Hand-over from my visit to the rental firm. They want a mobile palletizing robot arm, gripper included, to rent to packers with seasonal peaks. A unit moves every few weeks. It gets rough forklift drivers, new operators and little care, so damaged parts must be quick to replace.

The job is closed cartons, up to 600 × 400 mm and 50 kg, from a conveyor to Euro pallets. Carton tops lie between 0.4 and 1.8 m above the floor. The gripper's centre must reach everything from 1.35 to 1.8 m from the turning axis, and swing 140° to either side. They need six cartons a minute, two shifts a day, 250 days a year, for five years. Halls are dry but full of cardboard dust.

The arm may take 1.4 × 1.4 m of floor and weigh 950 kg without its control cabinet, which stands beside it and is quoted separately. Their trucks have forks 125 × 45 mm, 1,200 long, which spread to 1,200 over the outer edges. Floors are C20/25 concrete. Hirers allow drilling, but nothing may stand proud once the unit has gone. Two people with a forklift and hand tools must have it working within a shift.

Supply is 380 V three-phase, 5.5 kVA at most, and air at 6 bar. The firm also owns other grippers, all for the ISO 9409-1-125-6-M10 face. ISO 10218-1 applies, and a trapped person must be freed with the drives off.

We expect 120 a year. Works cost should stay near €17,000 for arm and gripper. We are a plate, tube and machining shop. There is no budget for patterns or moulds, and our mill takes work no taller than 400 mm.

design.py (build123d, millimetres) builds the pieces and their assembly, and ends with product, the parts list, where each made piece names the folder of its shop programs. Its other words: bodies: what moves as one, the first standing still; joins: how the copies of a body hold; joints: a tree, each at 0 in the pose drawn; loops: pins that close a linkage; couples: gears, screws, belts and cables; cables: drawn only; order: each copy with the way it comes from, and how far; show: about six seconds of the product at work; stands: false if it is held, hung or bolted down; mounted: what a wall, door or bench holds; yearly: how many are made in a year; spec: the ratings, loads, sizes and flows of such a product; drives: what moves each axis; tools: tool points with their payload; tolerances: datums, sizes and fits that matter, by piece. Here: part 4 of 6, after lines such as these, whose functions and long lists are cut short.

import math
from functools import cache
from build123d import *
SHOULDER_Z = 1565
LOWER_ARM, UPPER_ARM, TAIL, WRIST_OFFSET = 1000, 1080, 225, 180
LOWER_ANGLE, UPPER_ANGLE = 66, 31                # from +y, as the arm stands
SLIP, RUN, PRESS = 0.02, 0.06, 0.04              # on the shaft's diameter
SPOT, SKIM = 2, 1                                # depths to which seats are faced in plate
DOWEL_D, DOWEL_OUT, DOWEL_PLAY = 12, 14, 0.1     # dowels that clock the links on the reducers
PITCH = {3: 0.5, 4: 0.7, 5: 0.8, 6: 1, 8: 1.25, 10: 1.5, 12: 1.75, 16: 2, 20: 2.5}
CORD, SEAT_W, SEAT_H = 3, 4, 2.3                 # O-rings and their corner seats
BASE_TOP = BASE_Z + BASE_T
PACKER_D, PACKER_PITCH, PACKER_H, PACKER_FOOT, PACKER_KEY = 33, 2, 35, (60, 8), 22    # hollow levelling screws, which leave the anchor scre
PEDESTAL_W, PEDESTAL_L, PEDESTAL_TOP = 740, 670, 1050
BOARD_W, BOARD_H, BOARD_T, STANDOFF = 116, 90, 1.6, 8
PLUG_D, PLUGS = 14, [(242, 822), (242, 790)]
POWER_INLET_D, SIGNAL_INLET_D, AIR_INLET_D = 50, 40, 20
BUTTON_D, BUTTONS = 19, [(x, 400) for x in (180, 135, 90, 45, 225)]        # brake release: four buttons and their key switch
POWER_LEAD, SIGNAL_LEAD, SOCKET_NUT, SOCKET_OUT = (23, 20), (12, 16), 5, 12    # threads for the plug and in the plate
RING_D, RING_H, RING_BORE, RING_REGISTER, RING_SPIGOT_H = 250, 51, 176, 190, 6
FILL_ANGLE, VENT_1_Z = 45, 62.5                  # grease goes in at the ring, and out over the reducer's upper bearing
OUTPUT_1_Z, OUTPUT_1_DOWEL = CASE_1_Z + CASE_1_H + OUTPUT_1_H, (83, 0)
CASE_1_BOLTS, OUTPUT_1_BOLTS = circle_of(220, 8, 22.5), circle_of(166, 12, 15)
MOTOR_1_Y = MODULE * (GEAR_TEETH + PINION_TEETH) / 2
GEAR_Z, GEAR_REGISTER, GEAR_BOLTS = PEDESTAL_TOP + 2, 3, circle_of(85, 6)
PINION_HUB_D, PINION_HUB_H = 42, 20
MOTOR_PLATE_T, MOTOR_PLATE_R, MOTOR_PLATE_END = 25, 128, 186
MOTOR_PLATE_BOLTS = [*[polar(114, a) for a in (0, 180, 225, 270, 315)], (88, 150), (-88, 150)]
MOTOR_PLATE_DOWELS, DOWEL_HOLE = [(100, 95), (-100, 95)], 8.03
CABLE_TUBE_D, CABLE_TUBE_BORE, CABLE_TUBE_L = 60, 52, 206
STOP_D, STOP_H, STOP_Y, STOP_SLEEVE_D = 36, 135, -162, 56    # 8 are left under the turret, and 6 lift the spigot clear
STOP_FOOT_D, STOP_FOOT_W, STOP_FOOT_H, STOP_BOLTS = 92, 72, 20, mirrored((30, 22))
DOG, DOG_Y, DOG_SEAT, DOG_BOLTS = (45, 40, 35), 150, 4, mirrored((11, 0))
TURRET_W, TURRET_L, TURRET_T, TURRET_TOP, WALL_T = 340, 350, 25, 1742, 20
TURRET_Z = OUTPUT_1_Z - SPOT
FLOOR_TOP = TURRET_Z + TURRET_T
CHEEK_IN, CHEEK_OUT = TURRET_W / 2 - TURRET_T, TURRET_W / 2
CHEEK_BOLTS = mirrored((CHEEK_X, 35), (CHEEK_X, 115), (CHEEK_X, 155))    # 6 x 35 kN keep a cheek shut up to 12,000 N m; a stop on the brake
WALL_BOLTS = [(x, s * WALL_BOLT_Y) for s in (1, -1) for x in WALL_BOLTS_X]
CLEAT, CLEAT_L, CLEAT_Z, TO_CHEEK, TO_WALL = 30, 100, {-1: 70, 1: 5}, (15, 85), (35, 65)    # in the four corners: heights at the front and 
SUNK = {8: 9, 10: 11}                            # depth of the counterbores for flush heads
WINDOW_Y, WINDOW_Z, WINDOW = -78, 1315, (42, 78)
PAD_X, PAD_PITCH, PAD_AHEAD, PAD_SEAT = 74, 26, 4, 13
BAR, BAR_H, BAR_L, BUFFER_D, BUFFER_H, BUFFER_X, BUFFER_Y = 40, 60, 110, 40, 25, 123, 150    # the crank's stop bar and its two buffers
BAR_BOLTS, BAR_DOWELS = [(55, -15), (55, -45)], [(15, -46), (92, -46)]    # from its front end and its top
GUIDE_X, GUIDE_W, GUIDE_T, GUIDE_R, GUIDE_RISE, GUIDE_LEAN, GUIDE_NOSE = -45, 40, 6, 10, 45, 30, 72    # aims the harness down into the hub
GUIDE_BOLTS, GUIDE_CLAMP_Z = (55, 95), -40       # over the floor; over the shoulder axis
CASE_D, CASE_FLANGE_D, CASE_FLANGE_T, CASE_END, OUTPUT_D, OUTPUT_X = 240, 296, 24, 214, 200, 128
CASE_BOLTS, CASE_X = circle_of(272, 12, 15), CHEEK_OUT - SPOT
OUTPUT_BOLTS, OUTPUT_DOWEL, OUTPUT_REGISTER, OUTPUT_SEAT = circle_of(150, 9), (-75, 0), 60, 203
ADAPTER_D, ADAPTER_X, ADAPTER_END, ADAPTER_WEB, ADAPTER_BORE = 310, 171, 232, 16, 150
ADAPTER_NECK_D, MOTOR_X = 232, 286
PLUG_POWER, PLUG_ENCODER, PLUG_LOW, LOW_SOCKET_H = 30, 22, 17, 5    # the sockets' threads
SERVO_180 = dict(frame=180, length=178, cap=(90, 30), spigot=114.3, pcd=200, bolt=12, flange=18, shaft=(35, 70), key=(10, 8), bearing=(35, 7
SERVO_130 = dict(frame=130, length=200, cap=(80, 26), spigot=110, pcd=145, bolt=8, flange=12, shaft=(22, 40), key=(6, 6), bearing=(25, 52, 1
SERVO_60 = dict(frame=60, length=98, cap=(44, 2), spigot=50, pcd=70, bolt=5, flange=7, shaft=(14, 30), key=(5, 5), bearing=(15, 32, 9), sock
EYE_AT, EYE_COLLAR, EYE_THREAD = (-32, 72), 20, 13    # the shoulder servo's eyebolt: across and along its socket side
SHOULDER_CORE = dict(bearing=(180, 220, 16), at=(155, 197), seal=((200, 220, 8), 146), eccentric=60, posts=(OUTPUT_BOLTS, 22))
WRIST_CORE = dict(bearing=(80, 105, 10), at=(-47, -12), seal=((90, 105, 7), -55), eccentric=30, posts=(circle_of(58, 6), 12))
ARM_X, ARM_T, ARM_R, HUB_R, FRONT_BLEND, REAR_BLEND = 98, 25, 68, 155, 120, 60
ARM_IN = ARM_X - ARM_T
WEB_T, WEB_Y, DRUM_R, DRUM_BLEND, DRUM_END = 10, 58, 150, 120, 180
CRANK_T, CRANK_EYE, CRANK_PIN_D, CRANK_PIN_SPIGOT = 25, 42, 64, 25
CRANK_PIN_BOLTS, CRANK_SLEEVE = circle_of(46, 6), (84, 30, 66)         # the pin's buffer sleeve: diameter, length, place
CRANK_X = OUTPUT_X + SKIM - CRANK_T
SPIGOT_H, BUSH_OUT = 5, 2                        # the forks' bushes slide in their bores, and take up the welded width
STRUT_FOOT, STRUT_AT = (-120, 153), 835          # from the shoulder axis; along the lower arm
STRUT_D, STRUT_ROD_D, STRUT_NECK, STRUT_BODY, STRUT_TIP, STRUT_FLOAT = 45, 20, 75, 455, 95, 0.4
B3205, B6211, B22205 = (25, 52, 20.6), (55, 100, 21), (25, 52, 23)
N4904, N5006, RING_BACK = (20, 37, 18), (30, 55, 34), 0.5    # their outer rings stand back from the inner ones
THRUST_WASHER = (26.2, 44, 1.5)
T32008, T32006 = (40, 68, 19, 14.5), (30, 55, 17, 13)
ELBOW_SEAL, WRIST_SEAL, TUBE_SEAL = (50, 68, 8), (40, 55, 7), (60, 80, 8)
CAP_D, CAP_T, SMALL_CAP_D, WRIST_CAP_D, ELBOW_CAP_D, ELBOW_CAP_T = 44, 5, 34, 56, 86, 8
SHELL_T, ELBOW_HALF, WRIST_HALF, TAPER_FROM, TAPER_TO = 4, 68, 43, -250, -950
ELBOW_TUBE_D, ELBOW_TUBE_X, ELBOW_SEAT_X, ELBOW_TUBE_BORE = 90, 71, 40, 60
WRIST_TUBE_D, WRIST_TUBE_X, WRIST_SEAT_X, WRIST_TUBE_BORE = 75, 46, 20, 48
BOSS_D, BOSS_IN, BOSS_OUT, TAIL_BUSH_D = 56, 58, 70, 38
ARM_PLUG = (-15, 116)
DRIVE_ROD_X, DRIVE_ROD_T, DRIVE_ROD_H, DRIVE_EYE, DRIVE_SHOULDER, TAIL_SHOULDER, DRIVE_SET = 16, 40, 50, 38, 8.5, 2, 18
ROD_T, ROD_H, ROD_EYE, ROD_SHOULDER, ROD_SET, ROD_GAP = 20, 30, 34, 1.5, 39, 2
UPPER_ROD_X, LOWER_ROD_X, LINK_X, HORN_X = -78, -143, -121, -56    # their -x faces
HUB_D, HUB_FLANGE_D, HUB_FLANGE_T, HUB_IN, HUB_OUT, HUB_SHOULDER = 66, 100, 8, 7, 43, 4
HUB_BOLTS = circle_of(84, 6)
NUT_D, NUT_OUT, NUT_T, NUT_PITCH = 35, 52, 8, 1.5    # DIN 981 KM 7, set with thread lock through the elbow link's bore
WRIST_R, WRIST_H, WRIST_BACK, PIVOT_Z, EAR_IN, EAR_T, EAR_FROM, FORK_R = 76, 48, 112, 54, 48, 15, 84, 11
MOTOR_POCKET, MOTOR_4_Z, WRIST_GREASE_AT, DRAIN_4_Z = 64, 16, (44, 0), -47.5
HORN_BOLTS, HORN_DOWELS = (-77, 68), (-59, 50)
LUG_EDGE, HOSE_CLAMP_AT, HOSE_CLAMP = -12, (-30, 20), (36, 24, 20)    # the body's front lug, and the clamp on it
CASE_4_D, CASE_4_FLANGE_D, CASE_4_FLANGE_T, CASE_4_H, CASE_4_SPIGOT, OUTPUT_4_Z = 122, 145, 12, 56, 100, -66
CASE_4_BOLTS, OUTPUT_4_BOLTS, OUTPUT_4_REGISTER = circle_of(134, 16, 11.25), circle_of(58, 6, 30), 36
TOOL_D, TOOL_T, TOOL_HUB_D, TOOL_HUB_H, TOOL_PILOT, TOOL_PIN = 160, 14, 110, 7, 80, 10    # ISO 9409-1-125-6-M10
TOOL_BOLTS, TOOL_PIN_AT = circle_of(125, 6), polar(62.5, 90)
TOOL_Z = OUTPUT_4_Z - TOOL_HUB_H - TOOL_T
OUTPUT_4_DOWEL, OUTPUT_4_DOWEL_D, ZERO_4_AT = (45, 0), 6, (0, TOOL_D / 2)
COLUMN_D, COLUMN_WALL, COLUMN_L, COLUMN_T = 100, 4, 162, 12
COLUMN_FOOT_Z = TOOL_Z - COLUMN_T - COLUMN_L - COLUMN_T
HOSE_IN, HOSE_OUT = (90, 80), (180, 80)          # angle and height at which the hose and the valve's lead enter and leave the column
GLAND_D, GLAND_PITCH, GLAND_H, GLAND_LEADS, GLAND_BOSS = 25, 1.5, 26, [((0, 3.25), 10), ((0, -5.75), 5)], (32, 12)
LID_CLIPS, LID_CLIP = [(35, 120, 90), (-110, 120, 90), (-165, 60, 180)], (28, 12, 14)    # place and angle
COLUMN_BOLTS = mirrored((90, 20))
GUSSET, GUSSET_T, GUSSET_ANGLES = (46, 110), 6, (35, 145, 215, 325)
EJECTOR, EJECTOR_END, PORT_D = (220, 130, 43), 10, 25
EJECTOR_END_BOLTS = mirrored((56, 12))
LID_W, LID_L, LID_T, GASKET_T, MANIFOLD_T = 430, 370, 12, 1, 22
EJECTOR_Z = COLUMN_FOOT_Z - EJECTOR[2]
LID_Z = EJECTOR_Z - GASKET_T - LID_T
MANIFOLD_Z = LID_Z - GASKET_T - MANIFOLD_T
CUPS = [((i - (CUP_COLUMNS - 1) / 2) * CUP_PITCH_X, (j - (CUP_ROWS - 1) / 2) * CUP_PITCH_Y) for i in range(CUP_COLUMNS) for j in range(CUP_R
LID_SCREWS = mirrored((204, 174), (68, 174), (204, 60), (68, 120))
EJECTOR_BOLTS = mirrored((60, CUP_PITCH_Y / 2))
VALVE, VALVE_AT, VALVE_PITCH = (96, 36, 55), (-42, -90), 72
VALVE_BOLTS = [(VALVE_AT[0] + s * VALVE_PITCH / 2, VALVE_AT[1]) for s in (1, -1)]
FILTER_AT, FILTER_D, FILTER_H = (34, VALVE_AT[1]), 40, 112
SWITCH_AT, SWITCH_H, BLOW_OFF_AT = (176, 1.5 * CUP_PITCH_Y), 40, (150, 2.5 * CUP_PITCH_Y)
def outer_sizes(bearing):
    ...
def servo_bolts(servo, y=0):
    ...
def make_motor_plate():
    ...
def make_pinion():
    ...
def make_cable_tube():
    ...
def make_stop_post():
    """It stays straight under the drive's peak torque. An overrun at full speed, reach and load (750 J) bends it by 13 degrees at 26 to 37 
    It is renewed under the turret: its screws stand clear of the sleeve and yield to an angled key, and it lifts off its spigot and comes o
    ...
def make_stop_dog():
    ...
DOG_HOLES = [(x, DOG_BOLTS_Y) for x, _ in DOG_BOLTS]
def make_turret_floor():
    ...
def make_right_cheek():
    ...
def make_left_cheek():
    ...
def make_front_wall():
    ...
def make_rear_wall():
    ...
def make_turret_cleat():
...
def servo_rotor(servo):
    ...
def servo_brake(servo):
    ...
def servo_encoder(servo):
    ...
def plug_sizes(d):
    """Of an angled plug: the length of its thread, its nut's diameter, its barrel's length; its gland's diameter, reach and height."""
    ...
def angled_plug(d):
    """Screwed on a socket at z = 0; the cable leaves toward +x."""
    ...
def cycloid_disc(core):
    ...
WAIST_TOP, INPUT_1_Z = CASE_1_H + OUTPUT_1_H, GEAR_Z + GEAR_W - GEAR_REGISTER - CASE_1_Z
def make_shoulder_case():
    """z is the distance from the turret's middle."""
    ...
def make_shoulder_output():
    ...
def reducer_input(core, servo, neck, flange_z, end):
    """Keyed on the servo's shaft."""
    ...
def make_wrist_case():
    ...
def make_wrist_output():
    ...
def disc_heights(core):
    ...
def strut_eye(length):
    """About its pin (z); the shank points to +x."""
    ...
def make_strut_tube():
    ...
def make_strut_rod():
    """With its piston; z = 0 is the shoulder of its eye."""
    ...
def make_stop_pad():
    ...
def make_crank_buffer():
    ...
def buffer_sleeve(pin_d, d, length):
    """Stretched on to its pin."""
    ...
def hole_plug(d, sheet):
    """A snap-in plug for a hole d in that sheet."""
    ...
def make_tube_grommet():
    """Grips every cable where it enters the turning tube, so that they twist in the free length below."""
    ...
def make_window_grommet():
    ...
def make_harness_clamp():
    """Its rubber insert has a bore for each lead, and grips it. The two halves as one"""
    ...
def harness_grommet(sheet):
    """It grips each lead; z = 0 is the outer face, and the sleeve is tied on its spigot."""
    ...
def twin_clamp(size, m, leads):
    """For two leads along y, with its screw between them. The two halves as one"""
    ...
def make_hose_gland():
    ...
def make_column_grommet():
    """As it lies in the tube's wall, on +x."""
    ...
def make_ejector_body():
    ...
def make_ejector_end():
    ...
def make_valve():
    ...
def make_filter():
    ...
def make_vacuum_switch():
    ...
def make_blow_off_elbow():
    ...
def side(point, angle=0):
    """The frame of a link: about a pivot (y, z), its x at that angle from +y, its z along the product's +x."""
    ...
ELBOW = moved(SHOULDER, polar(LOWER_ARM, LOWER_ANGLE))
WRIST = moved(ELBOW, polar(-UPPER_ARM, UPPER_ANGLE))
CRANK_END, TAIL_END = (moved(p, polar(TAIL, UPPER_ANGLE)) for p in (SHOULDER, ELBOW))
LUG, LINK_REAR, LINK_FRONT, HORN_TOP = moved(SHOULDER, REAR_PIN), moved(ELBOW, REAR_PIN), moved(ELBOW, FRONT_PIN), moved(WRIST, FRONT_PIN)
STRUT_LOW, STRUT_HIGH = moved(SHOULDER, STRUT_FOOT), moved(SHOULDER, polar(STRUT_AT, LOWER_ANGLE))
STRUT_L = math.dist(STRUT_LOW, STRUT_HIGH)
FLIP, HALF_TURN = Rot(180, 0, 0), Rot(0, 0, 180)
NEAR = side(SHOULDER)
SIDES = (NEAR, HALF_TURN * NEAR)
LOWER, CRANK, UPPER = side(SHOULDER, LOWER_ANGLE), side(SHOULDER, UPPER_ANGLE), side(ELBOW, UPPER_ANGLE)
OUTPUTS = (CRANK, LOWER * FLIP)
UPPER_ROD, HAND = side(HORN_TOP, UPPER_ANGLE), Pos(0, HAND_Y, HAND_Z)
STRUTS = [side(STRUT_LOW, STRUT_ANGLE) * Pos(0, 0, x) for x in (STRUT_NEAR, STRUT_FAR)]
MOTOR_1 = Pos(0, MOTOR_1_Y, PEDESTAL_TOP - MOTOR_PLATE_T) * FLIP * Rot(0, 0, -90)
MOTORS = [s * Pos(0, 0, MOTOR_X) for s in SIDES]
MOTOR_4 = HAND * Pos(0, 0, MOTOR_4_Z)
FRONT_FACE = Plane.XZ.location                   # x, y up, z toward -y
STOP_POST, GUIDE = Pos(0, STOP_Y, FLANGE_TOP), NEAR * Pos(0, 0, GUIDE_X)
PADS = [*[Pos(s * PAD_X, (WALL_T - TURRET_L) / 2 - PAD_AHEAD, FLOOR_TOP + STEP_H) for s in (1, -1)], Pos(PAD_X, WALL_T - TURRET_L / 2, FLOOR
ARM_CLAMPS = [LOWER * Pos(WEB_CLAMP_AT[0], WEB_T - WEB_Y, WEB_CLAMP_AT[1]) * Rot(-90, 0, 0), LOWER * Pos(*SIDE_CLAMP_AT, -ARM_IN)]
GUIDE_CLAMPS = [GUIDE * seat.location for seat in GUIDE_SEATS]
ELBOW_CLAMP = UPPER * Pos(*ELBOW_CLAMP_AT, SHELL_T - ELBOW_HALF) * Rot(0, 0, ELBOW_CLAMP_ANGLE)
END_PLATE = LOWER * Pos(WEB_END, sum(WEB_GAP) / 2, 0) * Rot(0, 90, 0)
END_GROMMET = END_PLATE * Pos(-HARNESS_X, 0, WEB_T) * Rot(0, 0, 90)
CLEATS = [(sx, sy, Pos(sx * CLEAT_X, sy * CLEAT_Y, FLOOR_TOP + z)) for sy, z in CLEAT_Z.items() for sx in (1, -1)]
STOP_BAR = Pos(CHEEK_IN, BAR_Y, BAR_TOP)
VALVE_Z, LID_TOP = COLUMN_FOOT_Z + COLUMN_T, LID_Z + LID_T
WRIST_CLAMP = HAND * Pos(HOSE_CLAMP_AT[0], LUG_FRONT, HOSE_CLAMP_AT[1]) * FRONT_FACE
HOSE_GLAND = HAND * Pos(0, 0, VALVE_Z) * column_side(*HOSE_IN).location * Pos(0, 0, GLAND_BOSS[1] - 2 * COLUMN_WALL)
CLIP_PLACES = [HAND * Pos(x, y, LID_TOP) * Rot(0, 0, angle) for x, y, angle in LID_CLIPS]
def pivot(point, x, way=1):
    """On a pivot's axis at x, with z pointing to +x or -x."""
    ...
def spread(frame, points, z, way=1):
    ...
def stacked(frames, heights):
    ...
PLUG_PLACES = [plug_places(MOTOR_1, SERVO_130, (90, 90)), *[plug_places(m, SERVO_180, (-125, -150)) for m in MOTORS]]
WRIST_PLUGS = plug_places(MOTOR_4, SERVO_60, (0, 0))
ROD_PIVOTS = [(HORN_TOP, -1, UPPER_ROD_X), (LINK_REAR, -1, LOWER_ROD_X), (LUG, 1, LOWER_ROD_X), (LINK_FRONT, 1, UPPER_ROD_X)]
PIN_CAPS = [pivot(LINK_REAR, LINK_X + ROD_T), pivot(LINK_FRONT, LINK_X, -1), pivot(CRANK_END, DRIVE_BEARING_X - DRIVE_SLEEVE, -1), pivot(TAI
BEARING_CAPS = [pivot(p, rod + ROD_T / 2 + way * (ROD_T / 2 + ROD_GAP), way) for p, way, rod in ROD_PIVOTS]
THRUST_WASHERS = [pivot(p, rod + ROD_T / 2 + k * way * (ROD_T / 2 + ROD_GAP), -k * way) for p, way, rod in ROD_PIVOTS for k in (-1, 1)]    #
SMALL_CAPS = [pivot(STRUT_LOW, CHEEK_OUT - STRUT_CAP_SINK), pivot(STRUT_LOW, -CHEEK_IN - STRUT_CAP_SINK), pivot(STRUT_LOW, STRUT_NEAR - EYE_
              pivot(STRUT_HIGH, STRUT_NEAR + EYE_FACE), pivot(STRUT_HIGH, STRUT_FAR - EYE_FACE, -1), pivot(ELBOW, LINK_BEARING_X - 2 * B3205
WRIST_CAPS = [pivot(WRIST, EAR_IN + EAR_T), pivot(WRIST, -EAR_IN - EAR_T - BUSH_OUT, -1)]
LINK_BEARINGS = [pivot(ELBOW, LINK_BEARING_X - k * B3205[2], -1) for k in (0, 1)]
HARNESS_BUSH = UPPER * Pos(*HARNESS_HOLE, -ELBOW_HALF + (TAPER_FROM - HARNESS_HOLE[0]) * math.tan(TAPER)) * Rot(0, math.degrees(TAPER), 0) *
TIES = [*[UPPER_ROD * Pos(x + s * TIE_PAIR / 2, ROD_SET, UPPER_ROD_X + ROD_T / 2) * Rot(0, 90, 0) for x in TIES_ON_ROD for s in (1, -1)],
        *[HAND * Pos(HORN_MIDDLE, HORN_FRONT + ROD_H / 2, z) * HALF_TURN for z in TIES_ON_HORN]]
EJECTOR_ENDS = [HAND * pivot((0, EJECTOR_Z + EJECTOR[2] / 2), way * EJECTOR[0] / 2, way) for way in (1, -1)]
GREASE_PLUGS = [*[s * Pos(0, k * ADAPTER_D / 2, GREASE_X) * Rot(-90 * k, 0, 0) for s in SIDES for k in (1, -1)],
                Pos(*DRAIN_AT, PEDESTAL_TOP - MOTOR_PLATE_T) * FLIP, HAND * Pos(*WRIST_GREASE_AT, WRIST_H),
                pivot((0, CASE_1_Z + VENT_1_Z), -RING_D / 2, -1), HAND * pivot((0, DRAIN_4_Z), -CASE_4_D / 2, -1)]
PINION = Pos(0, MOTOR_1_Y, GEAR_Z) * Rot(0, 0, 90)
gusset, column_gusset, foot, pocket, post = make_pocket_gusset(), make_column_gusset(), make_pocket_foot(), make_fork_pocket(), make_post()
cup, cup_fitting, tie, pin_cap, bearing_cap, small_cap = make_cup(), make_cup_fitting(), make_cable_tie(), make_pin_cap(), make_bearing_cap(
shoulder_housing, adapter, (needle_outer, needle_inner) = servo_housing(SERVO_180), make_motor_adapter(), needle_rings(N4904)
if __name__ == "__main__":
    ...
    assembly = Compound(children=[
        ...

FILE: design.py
        PINION * make_pinion(),  # Pinion-1
        PINION * Pos(0, SERVO_130["shaft"][0] / 2 - SLIP / 2 + 10, -PINION_HUB_H / 2) * Rot(-90, 0, 0) * make_set_screw(),  # Pinion screw, thread lock-1
        Pos(0, 0, PEDESTAL_TOP - MOTOR_PLATE_T) * make_motor_plate(),  # Motor plate-1
        *[Pos(x, y, PEDESTAL_TOP - 14) * dowel(8, 24) for x, y in MOTOR_PLATE_DOWELS],  # Motor plate dowel
        *[p * cap_screw(8, 35) for p in spread(Pos(), MOTOR_PLATE_BOLTS, PEDESTAL_TOP - MOTOR_PLATE_T, -1)],  # Motor plate screw
        Pos(0, 0, PEDESTAL_TOP - MOTOR_PLATE_T + TUBE_SEAL[2]) * FLIP * lip_seal(TUBE_SEAL),  # Tube seal-1
        Pos(0, 0, OUTPUT_1_Z + SPIGOT_H) * make_cable_tube(),  # Cable tube-1
        Pos(0, 0, OUTPUT_1_Z + SPIGOT_H - CABLE_TUBE_L) * make_tube_grommet(),  # Tube grommet-1
        MOTOR_1 * servo_housing(SERVO_130),  # Waist servo housing-1
        MOTOR_1 * servo_stator(SERVO_130),  # Waist servo stator-1
        Pos(0, MOTOR_1_Y, PEDESTAL_TOP - MOTOR_PLATE_T) * Rot(0, 0, 90) * FLIP * servo_rotor(SERVO_130),  # Waist servo rotor-1
        MOTOR_1 * servo_brake(SERVO_130),  # Waist servo brake-1
        MOTOR_1 * servo_encoder(SERVO_130),  # Waist servo encoder-1
        *[p * outer_ring(SERVO_130["bearing"]) for p in stacked([MOTOR_1], servo_bearings(SERVO_130))],  # Waist rotor bearing outer ring
        *[p * inner_ring(SERVO_130["bearing"]) for p in stacked([MOTOR_1], servo_bearings(SERVO_130))],  # Waist rotor bearing inner ring
        *[p * cap_screw(8, 25) for p in spread(MOTOR_1, servo_bolts(SERVO_130), SERVO_130["flange"])],  # Waist servo screw
        STOP_POST * make_stop_post(),  # Stop post-1
        *[p * cap_screw(10, 40) for p in spread(STOP_POST, STOP_BOLTS, STOP_FOOT_H)],  # Stop post screw
        STOP_POST * Pos(0, 0, STOP_FOOT_H) * buffer_sleeve(STOP_D, STOP_SLEEVE_D, STOP_H - STOP_FOOT_H),  # Stop post sleeve-1

        Pos(0, 0, TURRET_Z) * make_turret_floor(),  # Turret floor-1
        NEAR * Pos(0, 0, CHEEK_IN) * make_right_cheek(),  # Right cheek-1
        NEAR * Pos(0, 0, -CHEEK_OUT) * make_left_cheek(),  # Left cheek-1
        Pos(0, WALL_T - TURRET_L / 2, FLOOR_TOP) * FRONT_FACE * make_front_wall(),  # Front wall-1
        Pos(0, TURRET_L / 2, FLOOR_TOP) * FRONT_FACE * make_rear_wall(),  # Rear wall-1
        *[p * cap_screw(10, 35) for p in spread(Pos(), CHEEK_BOLTS, TURRET_Z + SUNK[10], -1)],  # Cheek screw, thread lock
        *[p * cap_screw(8, 30) for p in spread(Pos(), WALL_BOLTS, TURRET_Z + SUNK[8], -1)],  # Wall screw, thread lock
        *[p * make_turret_cleat() for *_, p in CLEATS],  # Turret cleat
        *[p * pivot((0, h), -sx * CLEAT / 2, -sx) * cap_screw(8, 40) for sx, _, p in CLEATS for h in TO_CHEEK],  # Cheek cleat screw
        *[p * Pos(0, -sy * CLEAT / 2, h) * Rot(90 * sy, 0, 0) * cap_screw(8, 40) for _, sy, p in CLEATS for h in TO_WALL],  # Wall cleat screw
        *[Pos(x, y, FLOOR_TOP) * cap_screw(12, 45) for x, y in OUTPUT_1_BOLTS],  # Turret screw
        Pos(0, DOG_Y, TURRET_Z + DOG_SEAT) * make_stop_dog(),  # Stop dog-1
        *[Pos(x, y, FLOOR_TOP) * cap_screw(12, 45) for x, y in DOG_HOLES],  # Dog screw
        STOP_BAR * make_stop_bar(),  # Stop bar-1
        *[STOP_BAR * pivot(p, SUNK[10] - BAR, -1) * cap_screw(10, 40) for p in BAR_BOLTS],  # Stop bar screw
        *[p * make_crank_buffer() for p in (Pos(BUFFER_X, BUFFER_Y, BAR_TOP), Pos(BUFFER_X, BAR_Y, BAR_TOP - BAR / 2) * FRONT_FACE)],  # Crank buffer
        *[p * make_stop_pad() for p in PADS],  # Stop pad
        *[p * cap_screw(6, 25) for pad in PADS for p in spread(pad, [(s * PAD_PITCH / 2, PAD_AHEAD) for s in (1, -1)], PAD_SEAT)],  # Pad screw
        GUIDE * make_harness_guide(),  # Harness guide-1
        *[Pos(GUIDE_X, TURRET_L / 2 + GUIDE_T, FLOOR_TOP + h) * Rot(-90, 0, 0) * cap_screw(8, 25) for h in GUIDE_BOLTS],  # Guide screw
        *[p * Pos(0, 0, -GUIDE_T) * FLIP * button_screw(6, 16) for p in GUIDE_CLAMPS],  # Guide clamp screw
        *[s * make_shoulder_case() for s in SIDES],  # Shoulder reducer case
        *[p * make_shoulder_output() for p in OUTPUTS],  # Shoulder reducer output
        *[s * reducer_input(SHOULDER_CORE, SERVO_180, 50, MOTOR_X, MOTOR_X - 10) for s in SIDES],  # Shoulder reducer input
        *[p * outer_ring(SHOULDER_CORE["bearing"]) for p in stacked(OUTPUTS, SHOULDER_CORE["at"])],  # Shoulder main bearing outer ring
        *[p * inner_ring(SHOULDER_CORE["bearing"]) for p in stacked(OUTPUTS, SHOULDER_CORE["at"])],  # Shoulder main bearing inner ring
        *[p * cycloid_disc(SHOULDER_CORE) for p in stacked(OUTPUTS, disc_heights(SHOULDER_CORE))],  # Shoulder cycloid disc
        *[p * lip_seal(SHOULDER_CORE["seal"][0]) for p in stacked(OUTPUTS, SHOULDER_CORE["seal"][1:])],  # Shoulder reducer shaft seal
        *[p * cap_screw(12, 90) for p in spread(CRANK, OUTPUT_BOLTS, OUTPUT_SEAT)],  # Crank screw, thread lock
        *[p * cap_screw(12, 130) for p in spread(LOWER * FLIP, OUTPUT_BOLTS, OUTPUT_SEAT)],  # Arm screw, thread lock
        *[s * adapter for s in SIDES],  # Motor adapter
        *[p * cap_screw(12, 85) for s in SIDES for p in spread(s, CASE_BOLTS, ADAPTER_END)],  # Adapter screw
        *[p * make_grease_plug() for p in GREASE_PLUGS],  # Grease plug
        *[s * Pos(WINDOW_Y, WINDOW_Z - SHOULDER_Z, CHEEK_IN) * make_window_grommet() for s in SIDES],  # Window grommet
        *[s * Pos(0, 0, CASE_X + CASE_FLANGE_T + SEAT_H / 2) * o_ring(CASE_D) for s in SIDES],  # Case O-ring
        *[s * Pos(0, 0, MOTOR_X - SEAT_H / 2) * o_ring(114) for s in SIDES],  # Servo O-ring
        *[m * shoulder_housing for m in MOTORS],  # Shoulder servo housing
        *[m * servo_stator(SERVO_180) for m in MOTORS],  # Shoulder servo stator
        *[m * servo_rotor(SERVO_180) for m in MOTORS],  # Shoulder servo rotor
        *[m * servo_brake(SERVO_180) for m in MOTORS],  # Shoulder servo brake
        *[m * servo_encoder(SERVO_180) for m in MOTORS],  # Shoulder servo encoder
        *[p * outer_ring(SERVO_180["bearing"]) for p in stacked(MOTORS, servo_bearings(SERVO_180))],  # Shoulder rotor bearing outer ring
        *[p * inner_ring(SERVO_180["bearing"]) for p in stacked(MOTORS, servo_bearings(SERVO_180))],  # Shoulder rotor bearing inner ring
        *[p * cap_screw(12, 40) for m in MOTORS for p in spread(m, servo_bolts(SERVO_180), SERVO_180["flange"])],  # Shoulder servo screw
        *[m * Plane.XZ.offset(SERVO_180["frame"] / 2).location * Pos(*EYE_AT) * make_eyebolt() for m in MOTORS],  # Servo eyebolt
        *[p[0] * angled_plug(PLUG_POWER) for p in PLUG_PLACES],  # Power plug
        *[p[1] * angled_plug(PLUG_ENCODER) for p in PLUG_PLACES],  # Encoder plug

        LOWER * Pos(0, 0, ARM_IN) * make_lower_arm_right(),  # Lower arm right-1
        LOWER * Pos(0, 0, -ARM_X) * make_lower_arm_left(),  # Lower arm left-1
        LOWER * make_front_web(),  # Front web-1
        LOWER * make_rear_web(),  # Rear web-1
        END_PLATE * make_web_end_plate(),  # Web end plate-1
        END_GROMMET * harness_grommet(WEB_T),  # End plate grommet-1
        *[p * make_harness_clamp() for p in (*ARM_CLAMPS, *GUIDE_CLAMPS, ELBOW_CLAMP)],  # Harness clamp
        ARM_CLAMPS[0] * Pos(0, 0, -WEB_T) * FLIP * button_screw(6, 20),  # Web clamp screw-1
        ARM_CLAMPS[1] * Pos(0, 0, -ARM_T) * FLIP * button_screw(6, 35),  # Harness clamp screw-1
        LOWER * FLIP * Pos(0, 0, ARM_X - SPOT) * make_hub_spacer(),  # Hub spacer-1
        LOWER * Pos(*OUTPUT_DOWEL, -OUTPUT_X - DOWEL_OUT) * dowel(DOWEL_D, 60),  # Arm dowel-1
        LOWER * Pos(0, 0, ARM_X - B6211[2]) * outer_ring(B6211),  # Shoulder bearing outer ring-1
        CRANK * Pos(0, 0, ARM_X - B6211[2]) * inner_ring(B6211),  # Shoulder bearing inner ring-1
        CRANK * Pos(0, 0, CRANK_X) * make_crank(),  # Crank-1
        CRANK * Pos(0, 0, CRANK_X) * make_crank_journal(),  # Crank journal-1
        CRANK * Pos(0, 0, ARM_X - B6211[2]) * FLIP * make_journal_circlip(),  # Journal circlip-1
        CRANK * Pos(TAIL, 0, 0) * make_crank_pin(),  # Crank pin-1
        *[p * cap_screw(10, 45) for p in spread(CRANK * Pos(TAIL, 0, 0), CRANK_PIN_BOLTS, CRANK_X + CRANK_T)],  # Crank pin screw, thread lock
        pivot(CRANK_END, CRANK_SLEEVE[2]) * buffer_sleeve(CRANK_PIN_D, *CRANK_SLEEVE[:2]),  # Crank pin sleeve-1
        side(TAIL_END, LOWER_ANGLE + 180) * Pos(0, 0, DRIVE_ROD_X) * make_drive_rod(),  # Drive rod-1
        pivot(CRANK_END, DRIVE_BEARING_X) * outer_ring(B22205),  # Drive bearing outer ring-1
        pivot(CRANK_END, DRIVE_BEARING_X) * inner_ring(B22205),  # Drive bearing inner ring-1
        *[p * circlip(52) for p in (pivot(CRANK_END, DRIVE_BEARING_X + B22205[2]), pivot(ELBOW, LINK_BEARING_X - 2 * B3205[2], -1))],  # Large circlip
        pivot(CRANK_END, DRIVE_BEARING_X - DRIVE_SLEEVE) * make_pin_sleeve(),  # Pin sleeve-1
        pivot(TAIL_END, TAIL_BEARING_X + RING_BACK) * outer_ring(outer_sizes(N5006)),  # Tail bearing outer ring-1
        pivot(TAIL_END, TAIL_BEARING_X) * inner_ring(N5006),  # Tail bearing inner ring-1
        pivot(TAIL_END, TAIL_BEARING_X + N5006[2] - RING_BACK) * circlip(55),  # Tail circlip-1

        pivot(TAIL_END, TAIL_BEARING_X + N5006[2]) * make_tail_sleeve(),  # Tail sleeve-1
        pivot(TAIL_END, TAIL_BEARING_X, -1) * make_tail_bush(),  # Tail bush-1
        pivot(TAIL_END, 0) * make_tail_pin(),  # Tail pin-1
        *[p * make_strut_pin() for p in (pivot(STRUT_LOW, CHEEK_IN, -1), pivot(STRUT_LOW, -CHEEK_OUT, -1))],  # Strut pin
        LOWER * Pos(STRUT_AT, 0, ARM_X) * make_short_stud(),  # Short stud-1
        LOWER * Pos(STRUT_AT, 0, -ARM_X) * FLIP * make_long_stud(),  # Long stud-1
        *[s * strut_eye(STRUT_NECK) for s in STRUTS],  # Strut lower eye
        *[s * Pos(STRUT_NECK, 0, 0) * Rot(0, 90, 0) * make_strut_tube() for s in STRUTS],  # Strut tube
        *[s * Pos(STRUT_L - STRUT_TIP, 0, 0) * Rot(0, 90, 0) * make_strut_rod() for s in STRUTS],  # Strut rod
        *[s * Pos(STRUT_L, 0, 0) * HALF_TURN * strut_eye(STRUT_TIP) for s in STRUTS],  # Strut upper eye

        UPPER * make_upper_arm_right(),  # Upper arm right-1
        UPPER * make_upper_arm_left(),  # Upper arm left-1
        UPPER * make_upper_arm_top(),  # Upper arm top-1
        UPPER * make_upper_arm_bottom(),  # Upper arm bottom-1
        UPPER * make_elbow_tube(),  # Elbow tube-1
        pivot(WRIST, 0) * make_wrist_tube(),  # Wrist tube-1
        pivot(TAIL_END, BOSS_IN) * make_right_tail_boss(),  # Right tail boss-1
        pivot(TAIL_END, -BOSS_IN, -1) * make_left_tail_boss(),  # Left tail boss-1
        UPPER * Pos(*ARM_PLUG, ELBOW_HALF) * hole_plug(PLUG_D, SHELL_T),  # Arm plug-1
        HARNESS_BUSH * harness_grommet(SHELL_T),  # Harness bush-1
        ELBOW_CLAMP * Pos(0, 0, -SHELL_T) * FLIP * button_screw(6, 12),  # Elbow clamp screw-1
        pivot(ELBOW, 0) * make_elbow_shaft(),  # Elbow shaft-1
        pivot(ELBOW, -ELBOW_SEAT_X) * make_elbow_spacer(),  # Elbow spacer-1
        *[pivot(ELBOW, way * ELBOW_SEAT_X, way) * taper_cup(T32008) for way in (1, -1)],  # Elbow bearing outer ring
        *[pivot(ELBOW, way * ELBOW_SEAT_X, way) * taper_cone(T32008) for way in (1, -1)],  # Elbow bearing inner ring
        *[pivot(ELBOW, way * (ELBOW_SEAT_X + T32008[2]), way) * make_elbow_bush() for way in (1, -1)],  # Elbow bush
        *[pivot(ELBOW, way * (ELBOW_TUBE_X - 1 - ELBOW_SEAL[2]), way) * lip_seal(ELBOW_SEAL) for way in (1, -1)],  # Elbow seal
        LOWER * Pos(LOWER_ARM, 0, ARM_X) * make_elbow_cap(),  # Elbow cap-1
        *[p * button_screw(6, 20) for p in spread(LOWER, ELBOW_CAP_HOLES, ARM_X + ELBOW_CAP_T)],  # Elbow cap screw
        pivot(ELBOW, ARM_X + ELBOW_CAP_T) * button_screw(10, 25),  # Elbow shaft screw, thread lock-1
        pivot(ELBOW, -ARM_X - BUSH_OUT, -1) * make_locknut(),  # Elbow locknut-1

        pivot(ELBOW, LINK_X) * make_elbow_link(),  # Elbow link-1
        pivot(ELBOW, LINK_X, -1) * make_link_hub(),  # Link hub-1
        *[p * cap_screw(6, 25) for p in spread(pivot(ELBOW, LINK_X, -1), HUB_BOLTS, HUB_FLANGE_T)],  # Link hub screw
        *[p * outer_ring(B3205) for p in LINK_BEARINGS],  # Link bearing outer ring
        *[p * inner_ring(B3205) for p in LINK_BEARINGS],  # Link bearing inner ring
        side(LINK_REAR, LOWER_ANGLE + 180) * Pos(0, 0, LOWER_ROD_X) * make_lower_rod(),  # Lower levelling rod-1
        UPPER_ROD * Pos(0, 0, UPPER_ROD_X) * make_upper_rod(),  # Upper levelling rod-1
        pivot(HORN_TOP, HORN_X + ROD_T, -1) * make_horn_pin(),  # Horn pin-1
        pivot(LINK_REAR, LINK_X, -1) * make_rod_pin(),  # Rod pin-1
        pivot(LUG, -CHEEK_OUT) * make_lug_pin(),  # Lug pin-1
        pivot(LINK_FRONT, LINK_X + ROD_T) * make_link_pin(),  # Link pin-1
        *[pivot(p, rod + ROD_SHOULDER) * needle_outer for p, _, rod in ROD_PIVOTS],  # Rod bearing outer ring
        *[pivot(p, rod + ROD_SHOULDER - RING_BACK) * needle_inner for p, _, rod in ROD_PIVOTS],  # Rod bearing inner ring
        *[p * ring(*THRUST_WASHER, 0.2) for p in THRUST_WASHERS],  # Thrust washer
        *[p * pin_cap for p in PIN_CAPS],  # Pin cap
        *[p * Pos(0, 0, CAP_T) * button_screw(8, 20) for p in PIN_CAPS],  # Pin cap screw, thread lock
        *[p * bearing_cap for p in BEARING_CAPS],  # Bearing cap
        *[p * Pos(0, 0, CAP_T) * button_screw(8, 20) for p in BEARING_CAPS],  # Bearing cap screw, thread lock
        *[p * small_cap for p in SMALL_CAPS],  # Small cap
        *[p * Pos(0, 0, CAP_T) * button_screw(8, 20) for p in SMALL_CAPS],  # Small cap screw, thread lock
        *[p * tie for p in TIES],  # Cable tie

        HAND * make_wrist_body(),  # Wrist body-1
        HAND * side((0, 0)) * Pos(0, 0, HORN_X) * make_wrist_horn(),  # Wrist horn-1
        *[HAND * Pos(HORN_MIDDLE, y, WRIST_H - 12) * dowel(8, 24) for y in HORN_DOWELS],  # Horn dowel
        *[HAND * Pos(HORN_MIDDLE, y, 0) * FLIP * cap_screw(10, 70) for y in HORN_BOLTS],  # Horn screw, thread lock
        WRIST_CLAMP * twin_clamp(HOSE_CLAMP, 6, (10, 5)),  # Hose clamp-1
        WRIST_CLAMP * Pos(0, 0, HOSE_CLAMP[2]) * button_screw(6, 30),  # Hose clamp screw-1
        pivot(WRIST, 0) * make_wrist_pin(),  # Wrist pin-1
        pivot(WRIST, -WRIST_SEAT_X) * make_wrist_spacer(),  # Wrist spacer-1
        *[pivot(WRIST, way * WRIST_SEAT_X, way) * taper_cup(T32006) for way in (1, -1)],  # Wrist bearing outer ring
        *[pivot(WRIST, way * WRIST_SEAT_X, way) * taper_cone(T32006) for way in (1, -1)],  # Wrist bearing inner ring
        pivot(WRIST, WRIST_SEAT_X + T32006[2]) * make_wrist_seal_ring(),  # Wrist seal ring-1
        pivot(WRIST, -WRIST_SEAT_X - T32006[2], -1) * make_wrist_bush(),  # Wrist bush-1
        *[pivot(WRIST, way * (WRIST_TUBE_X - 1 - WRIST_SEAL[2]), way) * lip_seal(WRIST_SEAL) for way in (1, -1)],  # Wrist seal
        *[p * make_wrist_cap() for p in WRIST_CAPS],  # Wrist cap
        *[p * Pos(0, 0, CAP_T) * button_screw(10, 25) for p in WRIST_CAPS],  # Wrist cap screw, thread lock
        HAND * Pos(0, 0, SEAT_H / 2) * o_ring(CASE_4_SPIGOT),  # Wrist O-ring-1
        HAND * make_wrist_case(),  # Wrist reducer case-1
        HAND * make_wrist_output(),  # Wrist reducer output-1
        HAND * reducer_input(WRIST_CORE, SERVO_60, 24, MOTOR_4_Z, MOTOR_4_Z - 6),  # Wrist reducer input-1
        *[p * outer_ring(WRIST_CORE["bearing"]) for p in stacked([HAND], WRIST_CORE["at"])],  # Wrist main bearing outer ring
        *[p * inner_ring(WRIST_CORE["bearing"]) for p in stacked([HAND], WRIST_CORE["at"])],  # Wrist main bearing inner ring
        *[p * cycloid_disc(WRIST_CORE) for p in stacked([HAND], disc_heights(WRIST_CORE))],  # Wrist cycloid disc
        *[p * lip_seal(WRIST_CORE["seal"][0]) for p in stacked([HAND], WRIST_CORE["seal"][1:])],  # Wrist reducer shaft seal
        *[p * cap_screw(6, 25) for p in spread(HAND, CASE_4_BOLTS, -CASE_4_FLANGE_T, -1)],  # Wrist case screw
        MOTOR_4 * servo_housing(SERVO_60),  # Wrist servo housing-1
        MOTOR_4 * servo_stator(SERVO_60),  # Wrist servo stator-1
        MOTOR_4 * servo_rotor(SERVO_60),  # Wrist servo rotor-1
        MOTOR_4 * servo_brake(SERVO_60),  # Wrist servo brake-1
        MOTOR_4 * servo_encoder(SERVO_60),  # Wrist servo encoder-1
        *[p * outer_ring(SERVO_60["bearing"]) for p in stacked([MOTOR_4], servo_bearings(SERVO_60))],  # Wrist rotor bearing outer ring
        *[p * inner_ring(SERVO_60["bearing"]) for p in stacked([MOTOR_4], servo_bearings(SERVO_60))],  # Wrist rotor bearing inner ring
        *[p * cap_screw(5, 16) for p in spread(MOTOR_4, servo_bolts(SERVO_60), SERVO_60["flange"])],  # Wrist servo screw
        WRIST_PLUGS[0] * angled_plug(PLUG_LOW),  # Wrist power plug-1
        WRIST_PLUGS[1] * angled_plug(PLUG_LOW),  # Wrist encoder plug-1
        HAND * Pos(0, 0, TOOL_Z) * make_tool_flange(),  # Tool flange-1
        *[p * cap_screw(8, 20) for p in spread(HAND, OUTPUT_4_BOLTS, TOOL_Z + TOOL_SEAT, -1)],  # Tool flange screw, thread lock
        HAND * Pos(*TOOL_PIN_AT, TOOL_Z - 10) * dowel(TOOL_PIN, 24),  # Tool dowel-1
        HAND * Pos(*OUTPUT_4_DOWEL, OUTPUT_4_Z - 9) * dowel(OUTPUT_4_DOWEL_D, 14),  # Wrist dowel-1

        HAND * Pos(0, 0, TOOL_Z) * make_column_flange(),  # Column flange-1
        *[p * cap_screw(10, 30) for p in spread(HAND, TOOL_BOLTS, TOOL_Z - COLUMN_T, -1)],  # Column screw
        HAND * Pos(0, 0, VALVE_Z) * make_column_tube(),  # Column tube-1
        HOSE_GLAND * make_gland_boss(),  # Gland boss-1
        HOSE_GLAND * make_hose_gland(),  # Hose gland-1
        HAND * Pos(0, 0, VALVE_Z + HOSE_OUT[1]) * Rot(0, 0, HOSE_OUT[0]) * make_column_grommet(),  # Column grommet-1
        HAND * Pos(0, 0, COLUMN_FOOT_Z) * make_column_foot(),  # Column foot-1
        *[HAND * Rot(0, 0, a) * Pos(COLUMN_D / 2, GUSSET_T / 2, COLUMN_FOOT_Z + COLUMN_T) * FRONT_FACE * column_gusset for a in GUSSET_ANGLES],  # Column gusset
        *[p * cap_screw(8, 25) for p in spread(HAND, COLUMN_BOLTS, COLUMN_FOOT_Z + COLUMN_T)],  # Column foot screw
        HAND * Pos(0, 0, EJECTOR_Z) * make_ejector_body(),  # Ejector body-1
        HAND * Pos(0, 0, LID_Z + LID_T) * make_ejector_gasket(),  # Ejector gasket-1
        *[p * make_ejector_end() for p in EJECTOR_ENDS],  # Ejector end plate
        *[p * cap_screw(5, 16) for end in EJECTOR_ENDS for p in spread(end, EJECTOR_END_BOLTS, EJECTOR_END - 5)],  # End plate screw
        HAND * Pos(0, 0, LID_Z) * make_gripper_lid(),  # Gripper lid-1
        *[p * cap_screw(8, 25) for p in spread(HAND, EJECTOR_BOLTS, LID_Z, -1)],  # Ejector screw
        HAND * Pos(0, 0, LID_Z - GASKET_T) * make_gripper_gasket(),  # Gripper gasket-1
        HAND * Pos(0, 0, MANIFOLD_Z) * make_manifold(),  # Manifold-1
        *[p * button_screw(6, 25) for p in spread(HAND, LID_SCREWS, LID_Z + LID_T)],  # Lid screw
        *[p * cup_fitting for p in spread(HAND, CUPS, MANIFOLD_Z)],  # Suction cup fitting
        *[p * cup for p in spread(HAND, CUPS, MANIFOLD_Z)],  # Suction cup
        HAND * Pos(*VALVE_AT, COLUMN_FOOT_Z + COLUMN_T) * make_valve(),  # Solenoid valve-1
        *[p * cap_screw(4, 65) for p in spread(HAND, VALVE_BOLTS, COLUMN_FOOT_Z + COLUMN_T + VALVE[2])],  # Valve screw
        HAND * Pos(*FILTER_AT, COLUMN_FOOT_Z + COLUMN_T) * make_filter(),  # Air filter-1
        HAND * Pos(*SWITCH_AT, LID_Z + LID_T) * make_vacuum_switch(),  # Vacuum switch-1
        HAND * Pos(*BLOW_OFF_AT, LID_Z + LID_T) * make_blow_off_elbow(),  # Blow-off elbow-1
        *[p * twin_clamp(LID_CLIP, 4, (8, 4)) for p in CLIP_PLACES],  # Lid clip
        *[p * Pos(0, 0, LID_CLIP[2]) * button_screw(4, 20) for p in CLIP_PLACES],  # Lid clip screw
    ])

# ================================================================ the product
WHITE, RED, BLACK = "#e6e7e3 paint", "#c8222b paint", "blackened steel"
S235, S355, DC01, C45, CRMO, AL, AL_SHEET = "mild steel S235", "structural steel S355", "steel DC01", "steel C45", "alloy steel 42CrMo4", "aluminium 6061-T6", "aluminium 5052-H32"


def made(material, finish, *names):
    return {name: {"folder": name.lower().replace(" ", "_").replace("_levelling", ""), "material": material, "finish": finish} for name in names}


def screws(standard, finish, sizes):
    return {name: {"bought": f"{standard} {size}", "finish": finish} for name, size in sizes.items()}


def bought(what, material, finish, grams, *threads):
    return {"bought": what, "material": material, "finish": finish, "grams": grams, **({"threads": list(threads)} if threads else {})}


def thread(male, d, start, end, at=(0, 0), pitch=None):
    return {"male": male, "d": d, "pitch": pitch or PITCH[d], "from": [*at, start], "to": [*at, end]}


def tapped_holes(points, m, start, end):
    return [thread(False, m, start, end, p) for p in points]


def side_port(d, z):
    """For a grease plug, in the -x side of a reducer's case."""
    return {"male": False, "d": 8, "pitch": PITCH[8], "from": [-d / 2, 0, z], "to": [12 - d / 2, 0, z]}


def servo_pieces(name, what, servo, grams, bearing_grams):
    y = -servo["frame"] / 2
    sockets = [{"male": True, "d": d, "pitch": 1.27, "from": [0, y - h + plug_sizes(d)[0], z], "to": [0, y - h, z]} for z, d, h in servo_sockets(servo)]
    eye = [{"male": False, "d": 8, "pitch": PITCH[8], "from": [EYE_AT[0], y, EYE_AT[1]], "to": [EYE_AT[0], y + EYE_THREAD + 2, EYE_AT[1]]}] if servo is SERVO_180 else []
    return {f"{name} servo housing": bought(what, "aluminium A380", "black paint", round(0.24 * grams), *sockets, *eye),
            f"{name} servo stator": bought(what, "electrical steel M270-35A", "copper", round(0.36 * grams)),
            f"{name} servo rotor": bought(what, C45, "steel", round(0.23 * grams)),
            f"{name} servo brake": bought(what, S235, "zinc steel", round(0.12 * grams)),
            f"{name} servo encoder": bought(what, "PC", "black plastic", round(0.01 * grams)),
            **bearing_pieces(f"{name} rotor bearing", what, bearing_grams)}


def core_pieces(name, what, bearing_grams, disc_grams, seal_grams):
    return {**bearing_pieces(f"{name} main bearing", what, bearing_grams), f"{name} cycloid disc": bought(what, "bearing steel 100Cr6", "ground steel", disc_grams),
            f"{name} reducer shaft seal": bought(what, "rubber NBR", "black rubber", seal_grams)}


def bearing_pieces(name, what, grams, outer=0.65):
    return {f"{name} {part} ring": bought(what, "bearing steel 100Cr6", "ground steel", round(share * grams)) for part, share in (("outer", outer), ("inner", 1 - outer))}


def every(name, count):
    return [f"{name}-{k + 1}" for k in range(count)]


def nth(name, *numbers):
    return [f"{name}-{k}" for k in numbers]


def one(*names, k=1):
    return [f"{name}-{k}" for name in names]


def servo_case(name, k=1):
    return one(*(f"{name} servo {part}" for part in ("housing", "stator", "brake", "encoder")), k=k) + block(f"{name} rotor bearing outer ring", 2, k)


def servo_shaft(name, k=1):
    return [f"{name} servo rotor-{k}", *block(f"{name} rotor bearing inner ring", 2, k)]


def reducer_case(name, k=1):
    return one(f"{name} reducer case", f"{name} reducer shaft seal", k=k) + block(f"{name} main bearing outer ring", 2, k)


def reducer_output(name, k=1):
    return [f"{name} reducer output-{k}", *block(f"{name} main bearing inner ring", 2, k), *block(f"{name} cycloid disc", 2, k)]


def whole_servo(name, k=1):
    return servo_case(name, k) + servo_shaft(name, k)


def whole_reducer(name, k=1):
    return [*reducer_case(name, k), *reducer_output(name, k), f"{name} reducer input-{k}"]


def capped(cap_name, *numbers):
    return nth(cap_name, *numbers) + nth(f"{cap_name} screw, thread lock", *numbers)


def block(name, count, k):
    """The k-th set of that many copies."""
    return every(name, count * k)[-count:]


WAIST_SERVO = "AC servo motor, frame 130, 2 kW, 7.7 N m, 2500 rpm, with thermal protector, oil seal, absolute encoder and 12 N m brake 24 V"
SHOULDER_SERVO = "AC servo motor, frame 180, 2.9 kW, 18.6 N m, 1500 rpm (3000 at most), with thermal protector, oil seal, absolute encoder and 30 N m brake 24 V"
WRIST_SERVO = "AC servo motor, frame 60, 400 W, 1.27 N m, 3000 rpm, with thermal protector, oil seal, absolute encoder and 1.3 N m brake 24 V"
# The arm tilts axis 1 with 2,500 N m at rest at full reach, 3,500 in a lift at rated torque, and 7,000 in a stop on the brakes.
WAIST_REDUCER = "hollow cycloidal reducer 120C, 36.75:1, 1176 N m, with angular contact main bearings for 3920 N m (7840 for a moment)"
SHOULDER_REDUCER = "cycloidal reducer 160E, 129:1, 1568 N m, with angular contact main bearings"
WRIST_REDUCER = "cycloidal reducer 20E, 81:1, 167 N m, with angular contact main bearings"
STRUT = "traction gas spring with bushed eyes 20/45, stroke 170, 637 long retracted, pulls 1500 N"
CUP = "bellows suction cup 50 mm, 2.5 folds, silicone, G1/4 male with self-closing valve, 66 N"
FOOT = "low machine levelling foot 90, M20 with locking patch, bonded rubber sole, 15 kN"
EJECTOR_UNIT = "multi-stage vacuum ejector bar 240 x 130, 700 l/min, with silencer"

pieces = {
    **made(S235, WHITE, "Base plate", "Fork pocket", "Pocket foot", "Pocket gusset", "Foot flange", "Post", "Tapped post", "Socket plate", "Long rail", "Short rail", "Top plate", "Panel strip", "Cover frame"),
    **made(DC01, WHITE, "Right skin", "Left skin", "Front skin", "Rear skin", "Access panel", "Service cover", "Board bracket"),
    **made(S355, WHITE, "Base flange", "Reducer ring", "Upper arm right", "Upper arm left", "Upper arm top", "Upper arm bottom", "Elbow tube", "Wrist tube", "Right tail boss", "Left tail boss", "Crank"),
    **made(S355, RED, "Turret floor", "Right cheek", "Left cheek", "Front wall", "Rear wall", "Turret cleat", "Stop dog", "Stop bar", "Harness guide"),
    **made(AL, WHITE, "Motor adapter", "Lower arm right", "Lower arm left", "Drive rod", "Lower levelling rod", "Upper levelling rod", "Elbow link", "Link hub",
           "Wrist body", "Wrist horn", "Column flange", "Column tube", "Gland boss", "Column foot", "Column gusset"),
    **made(AL_SHEET, WHITE, "Front web", "Rear web", "Web end plate"),
    **made(AL, "anodised aluminium", "Motor plate", "Gripper lid", "Manifold"),
    **made(AL, "black anodised aluminium", "Hub spacer"),
    **made(C45, WHITE, "Tool flange"),
    **made(S355, "black paint", "Stop post"),
    **made(C45, BLACK, "Cable tube", "Pin cap", "Bearing cap", "Small cap", "Wrist cap", "Elbow cap",
           "Elbow spacer", "Elbow bush", "Wrist spacer", "Wrist seal ring", "Wrist bush", "Pin sleeve", "Tail sleeve", "Tail bush"),
    **made(CRMO, BLACK, "Centre gear", "Pinion", "Crank journal", "Crank pin", "Tail pin", "Wrist pin", "Rod pin", "Link pin", "Horn pin", "Lug pin", "Strut pin", "Elbow shaft"),
    **made(CRMO, "zinc steel", "Short stud", "Long stud"),
    **made("rubber NBR", "black rubber", "Gripper gasket", "Ejector gasket"),
    **made("FR4", "green", "Brake board"),
    **screws("ISO4762", "zinc steel", {
        "Pocket screw": "M12x30", "Pedestal screw": "M12x35", "Board screw": "M3x6", "Flange screw": "M16x45", "Pad screw": "M6x25",
        "Adapter screw": "M12x85", "Shoulder servo screw": "M12x40", "Wrist case screw": "M6x25", "Column screw": "M10x30", "Column foot screw": "M8x25", "Valve screw": "M4x65",
        "End plate screw": "M5x16", "Earth screw": "M6x12", "Battery screw": "M6x12", "Guide screw": "M8x25"}),
    **screws("ISO4762", BLACK, {    # class 12.9
        "Waist case screw": "M12x80", "Gear screw, thread lock": "M5x16", "Motor plate screw": "M8x35", "Waist servo screw": "M8x25", "Turret screw": "M12x45", "Stop post screw": "M10x40",
        "Cheek screw, thread lock": "M10x35", "Wall screw, thread lock": "M8x30", "Cheek cleat screw": "M8x40", "Wall cleat screw": "M8x40", "Dog screw": "M12x45", "Stop bar screw": "M10x40", "Horn screw, thread lock": "M10x70",
        "Crank screw, thread lock": "M12x90", "Arm screw, thread lock": "M12x130", "Crank pin screw, thread lock": "M10x45", "Link hub screw": "M6x25", "Wrist servo screw": "M5x16", "Tool flange screw, thread lock": "M8x20", "Ejector screw": "M8x25"}),
    **screws("ISO7380", "zinc steel", {"Panel screw": "M6x8", "Cover screw": "M5x10", "Pin cap screw, thread lock": "M8x20", "Small cap screw, thread lock": "M8x20", "Wrist cap screw, thread lock": "M10x25", "Lid screw": "M6x25",
                                       "Harness clamp screw": "M6x35", "Web clamp screw": "M6x20", "Guide clamp screw": "M6x16", "Elbow clamp screw": "M6x12", "Hose clamp screw": "M6x30", "Lid clip screw": "M4x20", "Skin screw": "M5x8"}),
    **screws("ISO7380", BLACK, {"Bearing cap screw, thread lock": "M8x20", "Elbow cap screw": "M6x20", "Elbow shaft screw, thread lock": "M10x25"}),
    **screws("ISO4026", BLACK, {"Pinion screw, thread lock": "M6x10"}),
    **screws("ISO2338", "steel", {"Motor plate dowel": "8x24", "Horn dowel": "8x24", "Tool dowel": "10x24", "Dowel": "12x30", "Arm dowel": "12x60", "Wrist dowel": "6x14"}),
    **screws("ORING", "black rubber", {"Case O-ring": "240x3", "Servo O-ring": "114x3",
                                       "Ring O-ring": "186x3", "Waist O-ring": "190x3", "Waist servo O-ring": "110x3", "Wrist O-ring": "100x3"}),
    **servo_pieces("Waist", WAIST_SERVO, SERVO_130, 11000, 130),
    **servo_pieces("Shoulder", SHOULDER_SERVO, SERVO_180, 19500, 290),
    **servo_pieces("Wrist", WRIST_SERVO, SERVO_60, 1500, 30),
    "Waist reducer case": bought(WAIST_REDUCER, CRMO, "ground steel", 9300, *tapped_holes(CASE_1_BOLTS, 12, 0, 24), side_port(RING_D, VENT_1_Z)),
    "Waist reducer output": bought(WAIST_REDUCER, CRMO, BLACK, 9000, *tapped_holes(OUTPUT_1_BOLTS, 12, WAIST_TOP, WAIST_TOP - 24)),
    "Waist reducer input": bought(WAIST_REDUCER, CRMO, "steel", 3400, *tapped_holes(GEAR_BOLTS, 5, INPUT_1_Z, INPUT_1_Z + 14)),
    **core_pieces("Waist", WAIST_REDUCER, 1300, 1300, 40),
    "Shoulder reducer case": bought(SHOULDER_REDUCER, CRMO, BLACK, 8200),
    "Shoulder reducer output": bought(SHOULDER_REDUCER, CRMO, BLACK, 11000),
    "Shoulder reducer input": bought(SHOULDER_REDUCER, CRMO, "steel", 1300),
    **core_pieces("Shoulder", SHOULDER_REDUCER, 1200, 2600, 60),
    "Wrist reducer case": bought(WRIST_REDUCER, CRMO, "ground steel", 1900, side_port(CASE_4_D, DRAIN_4_Z)),
    "Wrist reducer output": bought(WRIST_REDUCER, CRMO, BLACK, 2000, *tapped_holes(OUTPUT_4_BOLTS, 8, OUTPUT_4_Z, OUTPUT_4_Z + 18)),
    "Wrist reducer input": bought(WRIST_REDUCER, CRMO, "steel", 170),
    **core_pieces("Wrist", WRIST_REDUCER, 220, 500, 15),
    **bearing_pieces("Shoulder bearing", "sealed ball bearing 6211-2RS C3, 55 x 100 x 21", 600),
    **bearing_pieces("Drive bearing", "sealed spherical roller bearing BS2-2205-2RS, 25 x 52 x 23", 310, 0.76),
    **bearing_pieces("Elbow bearing", "taper roller bearing 32008, 40 x 68 x 19", 270, 0.33),
    **bearing_pieces("Wrist bearing", "taper roller bearing 32006, 30 x 55 x 17", 170, 0.33),
    **bearing_pieces("Link bearing", "sealed double-row angular contact ball bearing 3205-2RS, 25 x 52 x 20.6", 180),
    **bearing_pieces("Tail bearing", "sealed double-row full complement cylindrical roller bearing NNF 5006, 30 x 55 x 34, 67 kN static", 340),
    **bearing_pieces("Rod bearing", "sealed needle roller bearing NA4904-2RS, 20 x 37 x 18, 22 kN static", 78, 0.7),
    "Thrust washer": bought("plain thrust washer 26 x 44 x 1.5, self-lubricating", "acetal (POM)", "dark grey plastic", 2),
    "Tube seal": bought("radial shaft seal 60 x 80 x 8", "rubber NBR", "black rubber", 25),
    "Elbow seal": bought("radial shaft seal 50 x 68 x 8", "rubber NBR", "black rubber", 20),
    "Wrist seal": bought("radial shaft seal 40 x 55 x 7", "rubber NBR", "black rubber", 12),
    "Large circlip": {**bought("internal circlip DIN 472 52 x 2", "spring steel", BLACK, 8), "flexible": True},
    "Tail circlip": {**bought("internal circlip DIN 472 55 x 2", "spring steel", BLACK, 9), "flexible": True},
    "Journal circlip": {**bought("external circlip DIN 471 55 x 2", "spring steel", BLACK, 11), "flexible": True},
    "Elbow locknut": bought("slotted locknut DIN 981 KM 7, M35 x 1.5, with thread lock", C45, BLACK, 70, thread(False, NUT_D, 0, NUT_T, pitch=NUT_PITCH)),
    "Strut tube": bought(STRUT, S235, "black paint", 1700),
    "Strut rod": bought(STRUT, C45, BLACK, 650),
    "Strut lower eye": bought(STRUT, C45, "zinc steel", 250),
    "Strut upper eye": bought(STRUT, C45, "zinc steel", 300),
    "Levelling foot": bought(FOOT, S235, "zinc steel", 430, thread(True, 20, 16, BASE_TOP - 2)),
    "Foot sole": bought(FOOT, "rubber NBR", "black rubber", 25),
    "Anchor packer": bought("hollow levelling screw M33 x 2 with foot 60 and hexagon bore 22", C45, "zinc steel", 245, thread(True, PACKER_D, PACKER_FOOT[1], PACKER_H, pitch=PACKER_PITCH)),
    "Floor anchor": bought("drop-in anchor M16, 20 x 65, 12.6 kN in concrete C20/25, with its socket screw M16 x 70, 8.8; drawn and weighed down to the floor", C45, "zinc steel", 120),
    "Anchor washer": bought("heavy washer DIN 6340 M16, 17 x 45 x 6, 350 HV", C45, "zinc steel", 64),
    "Stop pad": bought("polyurethane stop buffer 52 x 36 x 35, steel backed", "TPU", "#dcc9a3 plastic", 110),
    "Crank buffer": bought("polyurethane buffer 40 x 25, M10 stud", "TPU", "#dcc9a3 plastic", 65, thread(True, 10, 0, -18)),
    "Stop post sleeve": bought("polyurethane tube 56 x 36, 90 Shore A, 115 long", "TPU", "black rubber", 200),
    "Crank pin sleeve": bought("polyurethane tube 84 x 64, 90 Shore A, 30 long", "TPU", "black rubber", 85),
    "Grease plug": bought("screw plug M8, coated with thread sealant", S235, "zinc steel", 5, thread(True, 8, 0, -8)),

    "Grease nipple": bought("angled grease nipple M8 with cap", S235, BLACK, 25, thread(True, 8, 0, -8)),
    "Top plug": bought("push-in blanking plug 60", "TPE", "black rubber", 18),
    "Servo eyebolt": bought("eyebolt DIN 580 M8", S235, "zinc steel", 50, thread(True, 8, 0, -EYE_THREAD)),
    "Panel handle": bought("snap-in recessed handle 120 x 42", "ABS", "light grey plastic", 25),
    "Skin plug": bought("snap-in hole plug 14, for 2 mm", "PA6", "black plastic", 1),
    "Arm plug": bought("snap-in hole plug 14, for 4 mm", "PA6", "dark grey plastic", 1),
    **{name: bought(f"split grommet 32 for {sheet} mm, four leads of 10, 8, 7 and 5, with strain relief", "rubber NBR", "black rubber", 15) for name, sheet in (("Harness bush", SHELL_T), ("End plate grommet", WEB_T))},
    "Column grommet": bought("open rubber grommet 25 for 4 mm", "rubber NBR", "black rubber", 3),
    "Hose gland": bought("cable gland M25 x 1.5, split insert for two leads of 10 and 5, with strain relief", "PA6", "black plastic", 20, thread(True, GLAND_D, 0, -8, pitch=GLAND_PITCH)),
    "Hose clamp": bought("twin clamp for 10 and 5, centre screw M6", "PP", "light grey plastic", 14),
    "Lid clip": bought("twin clamp for 8 and 4, centre screw M4", "PP", "light grey plastic", 4),
    "Tube grommet": bought("split multi-cable grommet 52, nine cables, with strain relief", "rubber NBR", "black rubber", 50),
    "Window grommet": bought("split cable entry grommet 42 x 78, two cables, with strain relief", "rubber NBR", "black rubber", 100),
    "Harness clamp": bought("split cable clamp with a rubber insert for four leads of 10, 8, 7 and 5, M6 base", "PA6", "black plastic", 35, thread(False, 6, 0, 12)),
    "Earth lug": bought("ring terminal M6 for 6 mm2, serrated", "copper", "tin", 4),
    "Cable tie": {**bought("cable tie 9 mm", "PA6", "black plastic", 3), "flexible": True},
    "Board standoff": bought("hexagon standoff M3 x 8, male and female", "brass", "nickel", 2, thread(True, 3, 0, -6), thread(False, 3, STANDOFF, STANDOFF - 6)),
    "Power connector": bought("circular power connector, 26 poles, 630 V 25 A, keyed, earth first, with cable clamp", "zinc", "nickel", 320, thread(True, POWER_INLET_D, 0, -30, pitch=1.5)),
    "Power connector nut": bought("locknut M50 x 1.5", "brass", "nickel", 45, thread(False, POWER_INLET_D, 0, 6, pitch=1.5)),
    "Signal connector": bought("circular signal connector, 48 poles, keyed, with cable clamp", "zinc", "nickel", 200, thread(True, SIGNAL_INLET_D, 0, -30, pitch=1.5)),
    "Signal connector nut": bought("locknut M40 x 1.5", "brass", "nickel", 35, thread(False, SIGNAL_INLET_D, 0, 6, pitch=1.5)),
    "Brake release button": bought("push button 19 mm, momentary, 24 V 2 A", "stainless steel 304", "steel", 25, thread(True, BUTTON_D, 0, -28, pitch=1)),
    "Release key switch": bought("key switch 19 mm, spring return, 24 V 3 A", "stainless steel 304", "steel", 40, thread(True, BUTTON_D, 0, -28, pitch=1)),
    "Release battery": bought("battery module 24 V 1.2 Ah, sealed lead-acid, with fuse, in a steel case with feet", S235, "black paint", 1800),
    "Button nut": bought("locknut M19 x 1", "brass", "nickel", 6, thread(False, BUTTON_D, 0, 4, pitch=1)),
    "Air bulkhead": bought("push-in bulkhead union for 10 mm tube", "brass", "nickel", 70, thread(True, AIR_INLET_D, 0, -30, pitch=1.5)),
    "Air bulkhead nut": bought("locknut M20 x 1.5", "brass", "nickel", 12, thread(False, AIR_INLET_D, 0, 6, pitch=1.5)),
    "Power plug": bought("angled servo power plug, 7 poles, 500 V 40 A, keyed", "aluminium A380", "#3d4030 paint", 160, thread(False, PLUG_POWER, -12, 0, pitch=1.27)),
    "Encoder plug": bought("angled servo encoder plug, 10 poles, keyed", "aluminium A380", "black paint", 70, thread(False, PLUG_ENCODER, -12, 0, pitch=1.27)),
    **{f"Wrist {use} plug": bought(f"low angled servo {use} plug M17, {poles}, keyed", "zinc", "black paint", 25, thread(False, PLUG_LOW, -LOW_SOCKET_H, 0, pitch=1.27))
       for use, poles in (("power", "7 poles, 250 V 9 A"), ("encoder", "8 poles"))},
    **{f"{use} lead socket": bought(f"panel socket M{d}, {poles}, keyed, M{m} x 1.5", "brass", "nickel", grams, thread(True, m, 0, -SOCKET_OUT, pitch=1.5), thread(True, d, SOCKET_NUT, SOCKET_NUT + SOCKET_OUT, pitch=1))
       for use, (d, m), poles, grams in (("Power", POWER_LEAD, "6 poles, 630 V 30 A", 55), ("Signal", SIGNAL_LEAD, "8 poles", 20))},
